Cell biology laboratories grow adherent cells on the floor of small clear flasks and throw each flask away after one culture. They need a sterile 25 cm² culture flask with a canted neck and a vented screw cap. It stands on its rear end for filling and reading the volume. In the incubator it lies flat and is stacked, and its cells are viewed from below on an inverted microscope. Users work in gloves, pass pipettes and scrapers through the neck, and pour from it. Gas must pass with the cap tight; liquid and germs must not.

This is a cheap product, and cost matters in every gram and every second of work. The maker is a medical plastics firm with clean-room injection and blow moulding, thermoforming, extrusion, ultrasonic and heat welding, printing and automatic assembly. It buys films, filters and irradiation. Side slides in its moulds travel only square to the mould's opening stroke.

| Need | Target or limit |
|---|---|
| Yearly volume | 5 million |
| Flat growth area (trade size) | 25 ± 1 cm² |
| Size lying flat, cap on | at most 115 × 60 × 35 mm |
| Empty mass | at most 25 g |
| Cells above the microscope stage | at most 2.5 mm |
| Liquid held lying flat, clear of the neck | at least 15 ml |
| Free passage for 10 ml pipettes (up to 9.5 mm) and scrapers | at least 13 mm |
| Volume marks, standing | 5 to 30 ml, within 5% |
| Cap travel | at most 2.5 turns |
| Cap closing | leak-tight at no more than 0.6 N·m |
| Vent | at least 20 mm² open, behind 0.2 µm pores |
| Sideways play in a stack | at most 0.5 mm a side |
| Finger pinch on the side walls | 15 N |
| Environment | 4 to 60 °C, gamma sterilised, outside wiped with 70% ethanol |

## Design

**What the brief asks of the shape**

The flask has two working positions. Lying flat, it must keep 15 ml out of the neck and hold the cells close to the stage. Standing, it must be plumb, or the volume marks are wrong. The loads are small: a 15 N pinch and 0.6 N·m on the cap. Leakage, optics and cost settle most of the design. Below, x runs from the rear end towards the neck and z up from the shelf.

**Design decisions**

1. **An open tray with a welded lid.** A blow-moulded bottle would be one piece, but its wall thickness varies and its floor would not be optically flat. Two half shells would put a weld across the volume marks. A tray closed by a flat plate at z = 24.5 mm keeps the seam above the liquid when the flask lies flat. It also leaves the floor open for surface treatment.

2. **Clear medical polystyrene for tray, neck and plate.** It is clear, moulds flat, welds to itself, withstands gamma and stays rigid at 60 °C. Cells hardly attach to bare polystyrene, so the floor is corona treated before the plate goes on.

3. **The floor sets the plan.** Inside the walls it is 46.3 mm wide and 54.9 mm long. Less the corner radii, 45.1 × 53.9 mm = 24.3 cm² is truly flat. The floor is 1.5 mm thick on a 0.6 mm bead, so the cells sit 2.1 mm above the stage.

4. **Walls of 1.2 mm.** Take the pinch on a strip as wide as the 22 mm wall height: 15 N × 22.4 mm / 4 = 84 N·mm. Under the volume marks 1.12 mm remains, which gives about 18 MPa against roughly 40 MPa for polystyrene. A 0.8 mm wall would reach 44 MPa there. Walls of 2 mm would add nearly 4 g and break the mass limit.

5. **A ramp to the neck.** An upright wall under the opening would trap liquid when pouring. A 16° ramp rises to the opening's lower edge at z = 8 mm, between two shoulder walls that converge on the neck. The basin below that edge holds about 14.9 ml over the floor and 2.2 ml over the ramp, 17 ml in all.

6. **A neck canted 10°.** The opening sits as high as the neck's 17.6 mm outside allows under the rim.
   - With a level neck, 15 ml would stand only about 0.6 mm below the opening, and a 1° tilt would use that up. At 10° the mouth's lower edge is at z = 10.6 mm.
   - At 15°, a pipette lying along the bore would strike the floor 29 mm from the rear end. At 10° the axis meets the floor 3.6 mm from the rear end.

7. **The neck is a separate moulding.** Moulded with the tray, its bore would need a core pin drawn at 10°. Our slides move only square to the opening stroke, and over 17.8 mm the bore rises 3.1 mm, which locks such a pin. So the neck is moulded on its own axis and welded to an upright pad on the front wall. This costs a fourth moulding and a second structural weld.

8. **One weld joint for both seams.** A ridge 0.65 mm wide and 0.5 mm high melts into a groove 0.25 mm deep. Its section is 0.18 mm² against 0.15 mm², so the melt fills the groove and spreads over the lands beside it. At 0.6 N·m the neck weld carries 600 / (2π × 8.15² × 0.65) = 2.2 MPa. Cap thrust stays within the neck, between thread and rim.

9. **The cap seals with a plug and stops on the rim.** A soft liner would be one more piece touching the sample. Instead, a thin ring on the cap wedges into a 7° taper in the neck's mouth.
   - The squeeze is 0.12 mm a side. It builds up over the last 0.96 mm, about a third of a turn, and then the rim lands on a seat.
   - I estimate 190 N·mm of torque from the plug, and up to 340 N·mm for the tightest parts. Both are to be tested.
   - The cap is HDPE, soft enough to seal against polystyrene and tolerant of gamma and ethanol. Ordinary polypropylene turns brittle under gamma.

10. **A 20 × 3 mm single-start thread.** Its 6 mm length takes 2 turns; a 2 mm pitch would take 3 and miss the limit. The lead angle is under 3°, so friction holds the cap. Both threads are drawn as plain 20 mm bands.

11. **The vent lies inside the plug.** Three slots between spokes open into a chamber 0.3 mm deep, which spreads the gas over a bought 13 mm membrane. The slots leave 26 mm² at their narrow end. Inside the plug, the rim cannot rub the membrane.

12. **Stacking and standing.** The floor bead drops round ribs 0.4 mm high on the plate below, with 0.3 mm of play a side.
    - Gaps in the bead let air in, so stacked flasks do not stick.
    - Stacked necks lie 26 × cos 10° = 25.6 mm apart, so caps 23.4 mm across clear each other by 2.2 mm.
    - The ramp lifts the floor off the shelf from x = 57.5 mm. Two skirts carry the footing on to 78 mm, against tipping when the cap is pressed.
    - At the rear, two upright runners lie level with the plate's edge. They make up for the walls' draft, so the flask stands plumb.

**Making, at 5 million a year**

- **Tray:** injection moulded, with 1° draft. A level slide forms the neck pad and opening. The gate is on the rim, where the plate's 0.8 mm overhang covers its stub and the floor stays clear. The model still needs this stub, in place of the round gate mark it has under the ramp. The volume marks are 0.08 mm deep; the wall shrinks about 24.75 × 0.5% = 0.12 mm from the cavity, so they release without slides.
- **Neck:** injection moulded in halves parted on its axis. One polished pin forms bore and taper, so no seam crosses the seal.
- **Top plate:** injection moulded with a straight pull.
- **Cap:** injection moulded on an unscrewing core. Six notches in its mouth stop it turning with the core.
- **Bought:** water-repellent membrane disc, 13 × 0.15 mm, 0.2 µm pores; irradiation.

**Assembly**

1. Weld the neck to the tray, with an anvil behind the front wall. This must come before the plate closes the tray.
2. Corona treat the floor.
3. Set the plate on, located by its three tabs, and weld it.
4. Test both seams by pressure decay.
5. Heat seal the membrane to the bead in the cap.
6. Screw the cap on with a torque-limited chuck.
7. Print, bag and irradiate.

**Check against the brief**

| Target | Verdict |
|---|---|
| 5 million a year | not shown: one flask every 6.3 s round the clock; cavities, cycle times and welding stations must be worked out |
| Growth area | met, 24.3 cm² |
| Size | met, 100 × 51 × 30 mm |
| Mass | met, about 21.5 g: 18.7 cm³ × 1.05 of polystyrene, plus a cap just under 2 g |
| Cells above stage | met, 2.1 mm |
| 15 ml lying flat | met, 17 ml |
| Free passage | met, 14.4 mm where the canted path crosses the front wall |
| Volume marks | met as drawn, within 1% |
| Cap travel | met, 2 turns |
| Leak-tight at 0.6 N·m | to be tested |
| Vent | met, 26 mm² behind 0.2 µm pores; the membrane's heat seal must be tested for leaks |
| Stack play | met, 0.3 mm a side |
| Pinch | met, 18 MPa |
| Environment | met by material choice: polystyrene softens only above 80 °C, and it and HDPE stand gamma and a brief 70% ethanol wipe; seal after gamma and storage to be tested |
| Sterile | open until the irradiation dose is validated |
| Use in gloves | 60 ribs on the cap; grip to be tried |
| Low cost | not costed; mouldings, membrane, welding and irradiation to be priced before release |

**Weak spots still open**

- The neck weld is driven through about 18 mm of neck, where 6 mm is the usual limit. Rigid polystyrene should carry the vibration, but first parts need leak and torque tests. If they fail, the neck needs a flange near its root for the horn to press on.
- The plug is squeezed by 0.12 / 7.7 = 1.6%, and HDPE relaxes under lasting strain. The seal must be tested after storage.
- Closing torque varies with friction and with both seal diameters. If tight pairs need more than 0.6 N·m, the plug's squeeze must come down.

design.py (build123d, millimetres) builds the pieces and their assembly, and ends with product, the parts list, where each made piece names the folder of its shop programs. Its other words: bodies: what moves as one, the first standing still; joins: how the copies of a body hold; joints: a tree, each at 0 in the pose drawn; holds_by: the pair that keeps a setting, or hand, or load; stops: copies that meet at the end of a range; order: each copy with the way it comes from, and how far; show: about six seconds of the product at work; comes_out: pulls right out; yearly: how many are made in a year; spec: the ratings, loads, sizes and flows of such a product; lead: screwed in along its way; fills: oil, gas, sand, potting or vacuum in a vessel, not drawn.

FILE: design.py
"""T-25 culture flask with a canted neck and a vented cap, standing on its rear end."""
from math import cos, radians, sin, tan

from build123d import *


# Body and plate are built lying flat: x from the rear end to the neck, z up from the shelf.
WIDTH, FRONT_WIDTH = 49.5, 22  # at the rim
SHOULDER_X, LENGTH = 57.5, 79
REAR_R, SHOULDER_R, FRONT_R = 3.5, 4, 3
RIM_Z, EDGE_R = 24.5, 0.4
WALL, FLOOR_T, INSIDE_R, DRAFT = 1.2, 1.5, 0.6, 1
RAMP_ANGLE, RAMP_R = 16, 3  # it runs up to the neck's opening
BEAD_H, BEAD_W, BEAD_GAP = 0.6, 1.1, 20  # stacking bead round the floor, and its air gap at the ramp
SKIRT_GAP = 14  # between the hooked ends of the two skirts
RUNNER_Y, RUNNER_W = 14.5, 1  # the two ribs that the flask stands on
TICK_TOP, TICK_W, TICK_DEPTH = 22, 0.4, 0.08  # shallower than the wall shrinks from the cavity
TICKS = {5: 10, 7.5: 7, 10: 10, 15: 10, 20: 10, 30: 16.5}  # millilitres: length
SEAM_X, SEAM_KNEE_X, SEAM_R = 68, 72, 3  # the mould's parting across the shoulders
GATE_X, GATE_D, GATE_H, PIP_D = 68.5, 3.5, 0.6, 2  # round marks on ramp and plate
BUSH_D, WITNESS = 11.5, 0.05  # the ring round each, and the step that a joint in the mould leaves
NUB_W, NUB_Z = 1.6, 0.2  # in the bead's rear gap, clear of the shelf
EDGE_GATE_X = 50  # on the rim, under the plate's edge, since a sprue on the ramp could only be drilled off

# Both welds: the ridge is a fifth larger than its groove, so that the melt fills this and closes the lands beside it
RIDGE_W, RIDGE_H, RIDGE_FLANK = 0.65, 0.5, 30  # energy director as moulded
GROOVE_H, GROOVE_FLANK = 0.25, 10  # as wide as the ridge, which it centres

# Neck; its lengths run along its axis from the front wall
CANT, NECK_Z, NECK_D = 10, 15.4, 17.6
PAD_H = 0.3  # the neck is a moulding of its own, welded on this pad, since slides draw only square to the pull
NECK_L, LIP_H, FLANK_L = 17.8, 1.5, 1  # plain lip above the thread, and the thread's end flanks
BORE_D, BORE_DRAFT = 15, 0.5
LEAD_IN, TAPER_L = 0.5, 4  # the mouth's polished taper, in which the plug seals
THREAD_D, PITCH, TURNS = 20, 3, 2  # the maker's own round thread, 1.2 deep, right hand, one start; drawn as a solid band
STUD_AT, STUD_D, STUD_OUT = 7.5, 1.6, 9.9  # gate stud on the parting line, under the cap's skirt
LINE_W = 0.2  # the parting line along each side

# Top plate
PLATE_T = 1.5
PROUD, PROUD_FRONT = 0.8, 0.3  # beyond the walls
TAB_L, TAB_H, TAB_R, TAB_ANGLE, SIDE_TAB_X = 25, 1.8, 2, 45, 30
TAB_PLAY, TAB_LEAD = 0.1, 0.2  # at the root, and the lead-in toward the tip
RIB_H, RIB_W, RIB_FLANK, RIB_CORNER, STACK_PLAY = 0.4, 1.4, 20, 5, 0.3
SHORT_RIB_Y, SHORT_RIB_L = 5.5, 7

# Cap; its heights run from its mouth
CAP_D, CAP_H, BAND_H, MOUTH_D = 23.4, 15, 1.6, 20.6
GRIPS, GRIP_R, GRIP_H, GRIP_BEND, GRIP_DRAFT = 60, 0.5, 0.3, 0.8, 1.5
CROWN_D, CROWN_DROP = 19.6, 0.8
PANEL_D, PANEL_DEPTH = 16.6, 0.15
NOTCHES, NOTCH_D, NOTCH_W, NOTCH_H = 6, 21.8, 4, 1  # hold the cap while its core unscrews
VENT_OUT, VENT_IN, SPOKES, SPOKE_W = 9.4, 6.8, 3, 1.2
DIMPLE_D, DIMPLE_DEPTH, CAP_GATE_D = 3.2, 0.2, 1.2
CAP_TOP = 2
PLUG_H, PLUG_ROOT, PLUG_TIP, PLUG_R = 3.5, 0.9, 0.8, 0.2  # sealing plug: length, its wall at both ends, corner radius
SQUEEZE = 0.12  # of the plug's tip in the taper, a side; it builds up to 100 N over the last millimetre
SEAL_D, SEAL_W, SEAL_H, SEAL_MELT = 10.8, 0.8, 0.4, 0.1  # bead that melts into the membrane and holds it clear of the vent slots
DISC_D, DISC_T = 13, 0.15  # standard 13 mm filter disc

SLOPE, RAMP_SLOPE, NECK_SLOPE = (tan(radians(a)) for a in (DRAFT, RAMP_ANGLE, CANT))
LEAN = RIM_Z * SLOPE  # what each wall loses between rim and shelf
FLOOR_Z = BEAD_H + FLOOR_T
GATE_Z = BEAD_H + (GATE_X - SHOULDER_X) * RAMP_SLOPE
WELD_R = (BORE_D + NECK_D) / 4
SEAT_H = CAP_H - CAP_TOP
THREAD_L = PITCH * TURNS
NECK_THREAD = (NECK_L - LIP_H - THREAD_L, NECK_L - LIP_H)
CAP_THREAD = (SEAT_H - LIP_H - THREAD_L, SEAT_H - EDGE_R)  # runs on past the neck's, so that the rim lands first
RAMP = Plane((SHOULDER_X, 0, BEAD_H), z_dir=(-RAMP_SLOPE, 0, 1))
NECK = Plane((LENGTH, 0, NECK_Z), x_dir=(0, 1, 0), z_dir=(1, 0, NECK_SLOPE))
ROOT = Plane((0, 0, PAD_H), x_dir=(1, 0, 0), z_dir=(0, -NECK_SLOPE, 1))  # the neck's weld face, upright on the front wall
PAD = Plane(NECK.location * ROOT.location)
UP, DOWN = (Align.CENTER, Align.CENTER, Align.MIN), (Align.CENTER, Align.CENTER, Align.MAX)


def outline(z, grow=0, length=LENGTH):
    """The rim's outline at height z, grown all round."""
    side = [(PROUD, WIDTH / 2), (SHOULDER_X, WIDTH / 2), (length, FRONT_WIDTH / 2)]
    with BuildSketch(Plane.XY.offset(z)) as plan:
        Polygon(*[(x, -y) for x, y in side], *side[::-1], align=None)
        for (x, _), radius in zip(side, (REAR_R, SHOULDER_R, FRONT_R)):
            fillet(plan.vertices().filter_by_position(Axis.X, x - 0.1, x + 0.1), radius)
        if grow:
            offset(amount=grow)
    return plan.sketch


def rim_line(grow):
    """The line of the plate's weld, in the middle of the rim."""
    return outline(0, grow - WALL / 2)


def neck_line(grow):
    """The line of the neck's weld, in the middle of its wall."""
    with BuildSketch() as plan:
        Circle(WELD_R + grow)
    return plan.sketch


def weld_ring(line, height, flank):
    """A weld's ridge or groove, which rises from z = 0 along a closed line."""
    with BuildPart() as ring:
        extrude(line(RIDGE_W / 2), amount=height, taper=flank)
        inner_top = line(height * tan(radians(flank)) - RIDGE_W / 2)
        extrude(Pos(0, 0, height) * inner_top, amount=-height, taper=flank, mode=Mode.SUBTRACT)
    return ring.part


def above_seam(reach):
    """What lies above the parting at the front: along the neck's axis, then up across the shoulders."""
    knee, far = ((x, NECK_Z + (x - LENGTH) * NECK_SLOPE) for x in (SEAM_KNEE_X, LENGTH + reach))
    with BuildPart() as region:
        with BuildSketch(Plane.XZ) as side:
            Polygon((SEAM_X, RIM_Z), knee, far, (far[0], RIM_Z + reach), (SEAM_X, RIM_Z + reach), align=None)
            fillet(side.vertices().sort_by(Axis.Y)[0], SEAM_R)
        extrude(amount=reach, both=True)
    return region.part


def room():
    """The inside of the tray: growth floor, ramp and drafted walls."""
    with BuildPart() as inside:
        extrude(outline(RIM_Z, -WALL), amount=FLOOR_Z - RIM_Z, taper=DRAFT)
        split(bisect_by=RAMP.offset(FLOOR_T))
        fillet(inside.edges().filter_by(Axis.Y).sort_by(SortBy.LENGTH)[-1], RAMP_R)  # foot of the ramp
        fillet(inside.edges().filter_by(Axis.Y).group_by(Axis.Z)[0].sort_by(Axis.X)[0], INSIDE_R)  # runs on all round floor and ramp
    return inside.part


def underside():
    """The hollow under floor and ramp, which leaves the stacking bead and the two skirts."""
    with BuildPart() as hollow:
        extrude(outline(0, -LEAN - BEAD_W), amount=NECK_Z, taper=DRAFT)
        with BuildSketch():
            with Locations((LENGTH, 0)):  # open between the skirts
                Rectangle(4 * WALL, SKIRT_GAP)
            gap = RUNNER_Y - (RUNNER_W + NUB_W) / 2
            with Locations((PROUD, -(gap + NUB_W) / 2), (PROUD, (gap + NUB_W) / 2)):  # open between the runners, but for the nub
                Rectangle(4 * WALL, gap)
        extrude(amount=NECK_Z, taper=DRAFT)
        with BuildSketch(Plane.XZ):
            Polygon((-LENGTH, BEAD_H), (SHOULDER_X, BEAD_H), (SHOULDER_X + RIM_Z / RAMP_SLOPE, BEAD_H + RIM_Z), (-LENGTH, RIM_Z), align=None)
        extrude(amount=WIDTH, both=True, mode=Mode.SUBTRACT)
        with Locations((PROUD, 0)):  # under the nub
            Box(4 * WALL, RUNNER_Y, NUB_Z, align=UP)
        with Locations(*[(SHOULDER_X - BEAD_W / 2, y * (WIDTH + BEAD_GAP) / 4) for y in (-1, 1)]):  # bead at the ramp's foot
            Box(BEAD_W, (WIDTH - BEAD_GAP) / 2, BEAD_H, align=UP, mode=Mode.SUBTRACT)
    return hollow.part


def level(ml):
    """How high so many millilitres stand in the upright flask."""
    section = (WIDTH - 2 * WALL - LEAN) * (RIM_Z - FLOOR_Z)
    return PROUD + WALL + LEAN / 2 + 1000 * ml / section


def make_body():
    with BuildPart() as collar:  # above the seam the walls are drafted the other way
        extrude(outline(0, LEAN + WITNESS), amount=RIM_Z, taper=DRAFT)
        add(above_seam(WIDTH), mode=Mode.INTERSECT)

    with BuildPart() as pad:
        with Locations(NECK):
            Cylinder(NECK_D / 2, 8 * WALL)
        split(bisect_by=PAD, keep=Keep.BOTTOM)

    with BuildPart() as body:
        extrude(outline(RIM_Z), amount=-RIM_Z, taper=DRAFT)
        fillet(body.faces().sort_by(Axis.Z)[0].edges(), EDGE_R)
        add(underside(), mode=Mode.SUBTRACT)
        add([collar.part, pad.part])
        with BuildSketch(Plane.YZ):  # runners, level with the plate's edge and square to the floor, so that the ticks stand level
            with Locations((-RUNNER_Y, 0), (RUNNER_Y, 0)):
                Trapezoid(RUNNER_W + LEAN, RIM_Z, 90 - DRAFT / 2, rotation=180, align=(Align.CENTER, Align.MAX))
        extrude(amount=PROUD + WALL)
        add(room(), mode=Mode.SUBTRACT)
        with BuildSketch(PAD):  # opening to the neck
            Circle(BORE_D / 2)
        extrude(amount=-2 * WALL, taper=DRAFT, mode=Mode.SUBTRACT)
        add(PAD.location * Rot(180, 0, 0) * weld_ring(neck_line, GROOVE_H, GROOVE_FLANK), mode=Mode.SUBTRACT)
        add(Pos(0, 0, RIM_Z) * weld_ring(rim_line, RIDGE_H, RIDGE_FLANK))
        with BuildSketch(Plane((0, -WIDTH / 2, RIM_Z), x_dir=(1, 0, 0), z_dir=(0, -1, -SLOPE))):  # ticks
            for ml, length in TICKS.items():
                with Locations((level(ml), TICK_TOP - RIM_Z - length / 2)):
                    SlotOverall(length, TICK_W, rotation=90)
        extrude(amount=-TICK_DEPTH, taper=45, mode=Mode.SUBTRACT)
        with Locations(Plane((GATE_X, 0, GATE_Z), z_dir=RAMP.z_dir)):  # round mark on the ramp
            Cylinder(BUSH_D / 2, 2 * WITNESS, mode=Mode.SUBTRACT)
        with Locations((GATE_X, 0, GATE_Z)):
            Cylinder(GATE_D / 2, 2 * GATE_H)
            Cone(PIP_D / 2, 0, GATE_H, align=DOWN, mode=Mode.SUBTRACT)
    return body.part


def make_neck():
    """Its axis is z, from the front wall. Bore and taper are finished by the core pin."""
    r, crest, bore, (start, end) = NECK_D / 2, THREAD_D / 2, BORE_D / 2, NECK_THREAD
    throat, below = NECK_L - TAPER_L, -2 * WALL
    with BuildPart() as neck:
        with BuildSketch(Plane.XZ):
            Polygon((r, below), (r, start - FLANK_L), (crest, start), (crest, end), (r, end + FLANK_L), (r, NECK_L),
                    (bore + LEAD_IN, NECK_L), (bore, throat), (bore - (throat - below) * tan(radians(BORE_DRAFT)), below), align=None)
        revolve()
        with Locations((-r, 0, 0), (r, 0, 0)):  # parting lines
            Cylinder(LINE_W / 2, start, align=UP)
        with BuildSketch(Plane.YZ.offset(WELD_R)):  # gate stud
            with Locations((0, STUD_AT)):
                Circle(STUD_D / 2)
        extrude(amount=STUD_OUT - WELD_R)
        split(bisect_by=ROOT)
        add(ROOT.location * Rot(180, 0, 0) * weld_ring(neck_line, RIDGE_H, RIDGE_FLANK))
    return neck.part


def make_plate():
    """Its underside lies at z = 0. Its ribs stand inside the bead and skirts of a flask stacked on it."""
    inset = BEAD_W + STACK_PLAY + RIB_W / 2
    rear, front, across = PROUD + LEAN + inset, SHOULDER_X - inset, WIDTH - 2 * (LEAN + inset)
    with BuildPart() as tab:  # hangs under the plate's edge at x = 0, drafted outside and with a lead-in inside
        with BuildSketch(Plane.YZ) as face:
            Trapezoid(TAB_L, TAB_H, TAB_ANGLE, rotation=180, align=(Align.CENTER, Align.MIN))
            fillet(face.vertices().group_by(Axis.Y)[0], TAB_R)
        extrude(amount=PROUD)
        with BuildSketch(Plane.XZ):
            Polygon((0, 0), (TAB_H * SLOPE, -TAB_H), (PROUD - TAB_PLAY - TAB_LEAD, -TAB_H), (PROUD - TAB_PLAY, 0), align=None)
        extrude(amount=TAB_L, both=True, mode=Mode.INTERSECT)

    with BuildPart() as plate:
        extrude(outline(0, PROUD, LENGTH + PROUD_FRONT - PROUD), amount=PLATE_T, taper=DRAFT)
        fillet(plate.faces().sort_by(Axis.Z)[-1].edges(), EDGE_R)
        add(weld_ring(rim_line, GROOVE_H, GROOVE_FLANK), mode=Mode.SUBTRACT)
        with BuildSketch(Plane.XY.offset(PLATE_T)):  # stacking ribs, open at the corners
            with Locations(((rear + front) / 2, -across / 2), ((rear + front) / 2, across / 2)):
                SlotOverall(front - rear - 2 * RIB_CORNER, RIB_W)
            with Locations((rear, 0), (front, 0)):
                SlotOverall(across - 2 * RIB_CORNER, RIB_W, rotation=90)
            with Locations(*[(LENGTH - LEAN - inset, y) for y in (-SHORT_RIB_Y, SHORT_RIB_Y)]):
                SlotOverall(SHORT_RIB_L, RIB_W, rotation=90)
        extrude(amount=RIB_H, taper=RIB_FLANK)
        with Locations(Pos(), *[Pos(SIDE_TAB_X, y * (WIDTH / 2 + PROUD)) * Rot(0, 0, -90 * y) for y in (-1, 1)]):  # locating tabs, outside the rear and side walls
            add(tab.part)
        with Locations((GATE_X, 0, PLATE_T)):  # gate mark
            Cylinder(BUSH_D / 2, 2 * WITNESS, mode=Mode.SUBTRACT)
            Cylinder(PIP_D / 2, 2 * RIB_H)
    return plate.part


def make_cap():
    """Its mouth lies at z = 0. The plug's tip wedges into the neck's taper and seals, then the rim lands on the seat round it."""
    root = CAP_D / 2 - GRIP_H - WITNESS
    root_top = root - (CAP_H - BAND_H) * tan(radians(GRIP_DRAFT))
    plug = BORE_D / 2 + LEAD_IN * (1 - (PLUG_H - PLUG_R) / TAPER_L) + SQUEEZE
    plug_root = plug + PLUG_H * SLOPE
    with BuildPart() as grip:  # one round rib, which runs over the edge into the crown
        sunk = GRIP_R - GRIP_H
        top = CAP_H - GRIP_R - WITNESS
        with BuildLine(Plane.XZ) as path:
            FilletPolyline((root - sunk, BAND_H / 2), (root_top - sunk, top), (CROWN_D / 2, top), radius=GRIP_BEND)
        with BuildSketch(Plane(path.line @ 0, z_dir=path.line % 0)):
            Circle(GRIP_R)
        sweep()

    with BuildPart() as cap:
        with BuildSketch(Plane.XZ) as section:
            Polygon((MOUTH_D / 2, 0), (CAP_D / 2, 0), (CAP_D / 2 - BAND_H * SLOPE, BAND_H), (root, BAND_H),  # band
                    (root_top, CAP_H - CROWN_DROP), (CROWN_D / 2, CAP_H), (PANEL_D / 2, CAP_H),  # crown
                    (PANEL_D / 2 - PANEL_DEPTH, CAP_H - PANEL_DEPTH), (0, CAP_H - PANEL_DEPTH),  # sunk panel
                    (0, SEAT_H), ((SEAL_D - SEAL_W - SEAL_H) / 2, SEAT_H), ((SEAL_D - SEAL_W) / 2, SEAT_H - SEAL_H),  # ceiling
                    ((SEAL_D + SEAL_W) / 2, SEAT_H - SEAL_H), ((SEAL_D + SEAL_W + SEAL_H) / 2, SEAT_H),  # membrane bead
                    (plug_root - PLUG_ROOT, SEAT_H), (plug - PLUG_TIP, SEAT_H - PLUG_H), (plug, SEAT_H - PLUG_H), (plug_root, SEAT_H),  # plug
                    (THREAD_D / 2, SEAT_H), (THREAD_D / 2, CAP_THREAD[0]),  # seat and thread
                    (MOUTH_D / 2 - CAP_THREAD[0] * SLOPE, CAP_THREAD[0] - PITCH / 6), align=None)
            for radius, corners in ((EDGE_R, ((CAP_D / 2, 0), (THREAD_D / 2, SEAT_H), (plug_root - PLUG_ROOT, SEAT_H))),
                                    (PLUG_R, ((plug - PLUG_TIP, SEAT_H - PLUG_H), (plug, SEAT_H - PLUG_H), (plug_root, SEAT_H)))):
                fillet([section.vertices().sort_by_distance(corner)[0] for corner in corners], radius)
        revolve()
        with PolarLocations(0, GRIPS):
            add(grip.part)
        with BuildSketch():  # notches in the mouth
            with PolarLocations(MOUTH_D / 2, NOTCHES):
                Rectangle(NOTCH_W, NOTCH_W)
            Circle(NOTCH_D / 2, mode=Mode.INTERSECT)
        extrude(amount=NOTCH_H, taper=DRAFT, mode=Mode.SUBTRACT)
        with BuildSketch(Plane.XY.offset(CAP_H)):  # vent slots between spokes
            Circle(VENT_OUT / 2)
            Circle(VENT_IN / 2, mode=Mode.SUBTRACT)
            with PolarLocations(VENT_IN / 2, SPOKES):
                Rectangle(VENT_IN / 2, SPOKE_W, mode=Mode.SUBTRACT)
        extrude(amount=-CAP_TOP, taper=DRAFT, mode=Mode.SUBTRACT)
        with BuildSketch(Plane.XY.offset(CAP_H)):  # dimple round the gate
            Circle(DIMPLE_D / 2)
            Circle(CAP_GATE_D / 2, mode=Mode.SUBTRACT)
        extrude(amount=-PANEL_DEPTH - DIMPLE_DEPTH, mode=Mode.SUBTRACT)
    return cap.part


def make_membrane():
    with BuildPart() as disc:
        Cylinder(DISC_D / 2, DISC_T, align=UP)
    return disc.part


def point(place, x=0, y=0, z=0):
    return list((place * Pos(x, y, z)).position)


STANDING = Rot(0, -90, 0)
NECK_AT = STANDING * NECK.location
CAP_AT = NECK_AT * Pos(0, 0, NECK_L - SEAT_H)
CAP_AXIS = [-sin(radians(CANT)), 0, cos(radians(CANT))]
OPEN = 360 * TURNS
TOUCH = round(360 * SQUEEZE * TAPER_L / LEAD_IN / PITCH)  # degrees before the seat at which the plug meets the taper

if __name__ == "__main__":
    assembly = Compound(children=[
        STANDING * make_body(),  # Body-1
        NECK_AT * make_neck(),  # Neck-1
        STANDING * Pos(0, 0, RIM_Z) * make_plate(),  # Top plate-1
        CAP_AT * make_cap(),  # Cap-1
        CAP_AT * Pos(0, 0, SEAT_H - SEAL_H + SEAL_MELT - DISC_T) * make_membrane(),  # Membrane-1
    ])

THREAD = {"d": THREAD_D, "pitch": PITCH}
NECK_MALE = {**THREAD, "male": True, "from": [0, 0, NECK_THREAD[1]], "to": [0, 0, NECK_THREAD[0]]}
CAP_FEMALE = {**THREAD, "male": False, "from": [0, 0, CAP_THREAD[0]], "to": [0, 0, CAP_THREAD[1]]}
SIDE = point(STANDING, SIDE_TAB_X + TAB_L / 2, (LEAN - WIDTH) / 2, RIM_Z / 2)
BY_WEIGHT = {"by": ["weight"], "source": "worked"}
ON_BODY = {"grip": "Body-1", "at": SIDE, **BY_WEIGHT}
ON_CAP = {"joint": "cap", "grip": "Cap-1", "at": point(CAP_AT, CAP_D / 2, 0, CAP_H / 2), "hold": "Body-1", "by": [["Cap-1", "Neck-1"]],
          "source": "plug drag worked; seating and release torques are the usual ones"}

product = {
    "name": "T-25 canted-neck culture flask with vented cap",
    "yearly": 5000000,
    "pieces": {
        "Body": {"folder": "body", "material": "PS medical", "finish": "clear"},
        "Neck": {"folder": "neck", "material": "PS medical", "finish": "clear", "threads": [NECK_MALE]},
        "Top plate": {"folder": "top_plate", "material": "PS medical", "finish": "clear"},
        "Cap": {"folder": "cap", "material": "HDPE", "finish": "#d4500f plastic", "threads": [CAP_FEMALE]},
        "Membrane": {"bought": "hydrophobic filter membrane disc 13 x 0.15, 0.2 um pores", "material": "acrylic copolymer", "finish": "white plastic", "grams": 0.01},
    },
    "bodies": {"flask": ["Body-1", "Neck-1", "Top plate-1"], "cap": ["Cap-1", "Membrane-1"]},
    "joins": [
        # Both ridges are drawn unmelted
        ["Neck-1", "Body-1", "weld"],  # ultrasonic, through the rigid neck, with an anvil behind the front wall of the open tray
        ["Top plate-1", "Body-1", "weld"],  # ultrasonic, all round the rim; both seams are then tested by pressure decay
        ["Membrane-1", "Cap-1", "weld"],  # a heat seal: a ring tool 12 across, 0.9 clear of the plug, melts the bead into the disc's pores
    ],
    "joints": [{"name": "cap", "type": "screw", "on": "flask", "moves": "cap", "at": point(CAP_AT), "axis": CAP_AXIS,
                "pitch": PITCH, "range": [0, OPEN], "comes_out": True, "holds_by": ["Cap-1", "Neck-1"]}],
    "stops": [{"joint": "cap", "at": 0, "between": ["Cap-1", "Neck-1"]}],
    "order": [
        {"put": ["Body-1"]},
        {"put": ["Neck-1"], "from": [0, 0, 1], "travel": 20},
        {"put": ["Top plate-1"], "from": [-1, 0, 0], "travel": 20},
        {"group": "vented cap", "steps": [{"put": ["Cap-1"]}, {"put": ["Membrane-1"], "from": [-v for v in CAP_AXIS], "travel": 20}]},
        {"put": ["@vented cap"], "from": CAP_AXIS, "travel": 20, "lead": PITCH, "at": point(CAP_AT)},
    ],
    "show": [{"move": {"cap": OPEN}, "seconds": 3}, {"move": {"cap": 0}, "seconds": 3}],
    "fills": [{"in": "Body-1", "of": "water", "litres": 0.005}],  # the working fill, an aqueous medium; the flask is sold empty
    "spec": {
        "size": [30, 51, 100], "grams": 21.5, "mates": [],  # grams when empty; neck, bead and ribs are the maker's own sizes
        "wetted": ["Body-1", "Neck-1", "Top plate-1", "Cap-1", "Membrane-1"], "meets": ["water", "ethanol"], "range_c": [4, 60],  # ethanol as a 70% wipe outside only
        "loads": [{"joint": "cap", "newton_metres": 0.6}, {"on": "Body-1", "newtons": 15, "way": [0, 1, 0], "at": SIDE}],
        # Gas diffuses both ways through the pores of the membrane, which is drawn solid
        "flows": [{"of": "air", "bar": 0.01, "in": point(CAP_AT, -(VENT_IN + VENT_OUT) / 4, 0, CAP_H - CAP_TOP / 2), "out": point(STANDING, SHOULDER_X, 0, NECK_Z)}],
        "acts": [  # travels in mm, but degrees for the cap's thread, pouring and laying flat
            {"act": "lift", "mate": "culture flask", **ON_BODY, "hold": "bench", "from": 0, "to": 50, "curve": [[0, 0.21], [50, 0.21]]},
            {"act": "screw cap open", **ON_CAP, "from": 0, "to": OPEN, "curve": [[0, 250], [10, 130], [TOUCH, 5], [OPEN, 3]]},
            {"act": "withdraw cap along the neck", "mate": "screw cap", "grip": "Cap-1", "at": ON_CAP["at"], "hold": "Body-1", **BY_WEIGHT,
             "from": 0, "to": 15, "curve": [[0, 0.02], [15, 0.02]]},
            # The other hand holds the pipette still, and the open flask is led over it
            {"act": "pipette through neck", "mate": "serological pipette", **ON_BODY, "hold": "serological pipette", "from": 0, "to": 90, "curve": [[0, 0.19], [90, 0.24]]},
            {"act": "pour", "mate": "beaker", **ON_BODY, "from": 0, "to": 120, "curve": [[0, 0.24], [120, 0.19]]},
            {"act": "screw cap close", **ON_CAP, "from": OPEN, "to": 0, "curve": [[OPEN, 3], [TOUCH, 5], [10, 180], [0, 500]]},
            {"act": "lay flat", "mate": "shelf", **ON_BODY, "hold": "bench", "from": 0, "to": 90, "curve": [[0, 0.26], [90, 0.26]]},
            {"act": "stack", "mate": "culture flask", **ON_BODY, "hold": "bench", "from": 0, "to": 2, "curve": [[0, 0.26], [2, 0.26]]},
        ],
    },
}
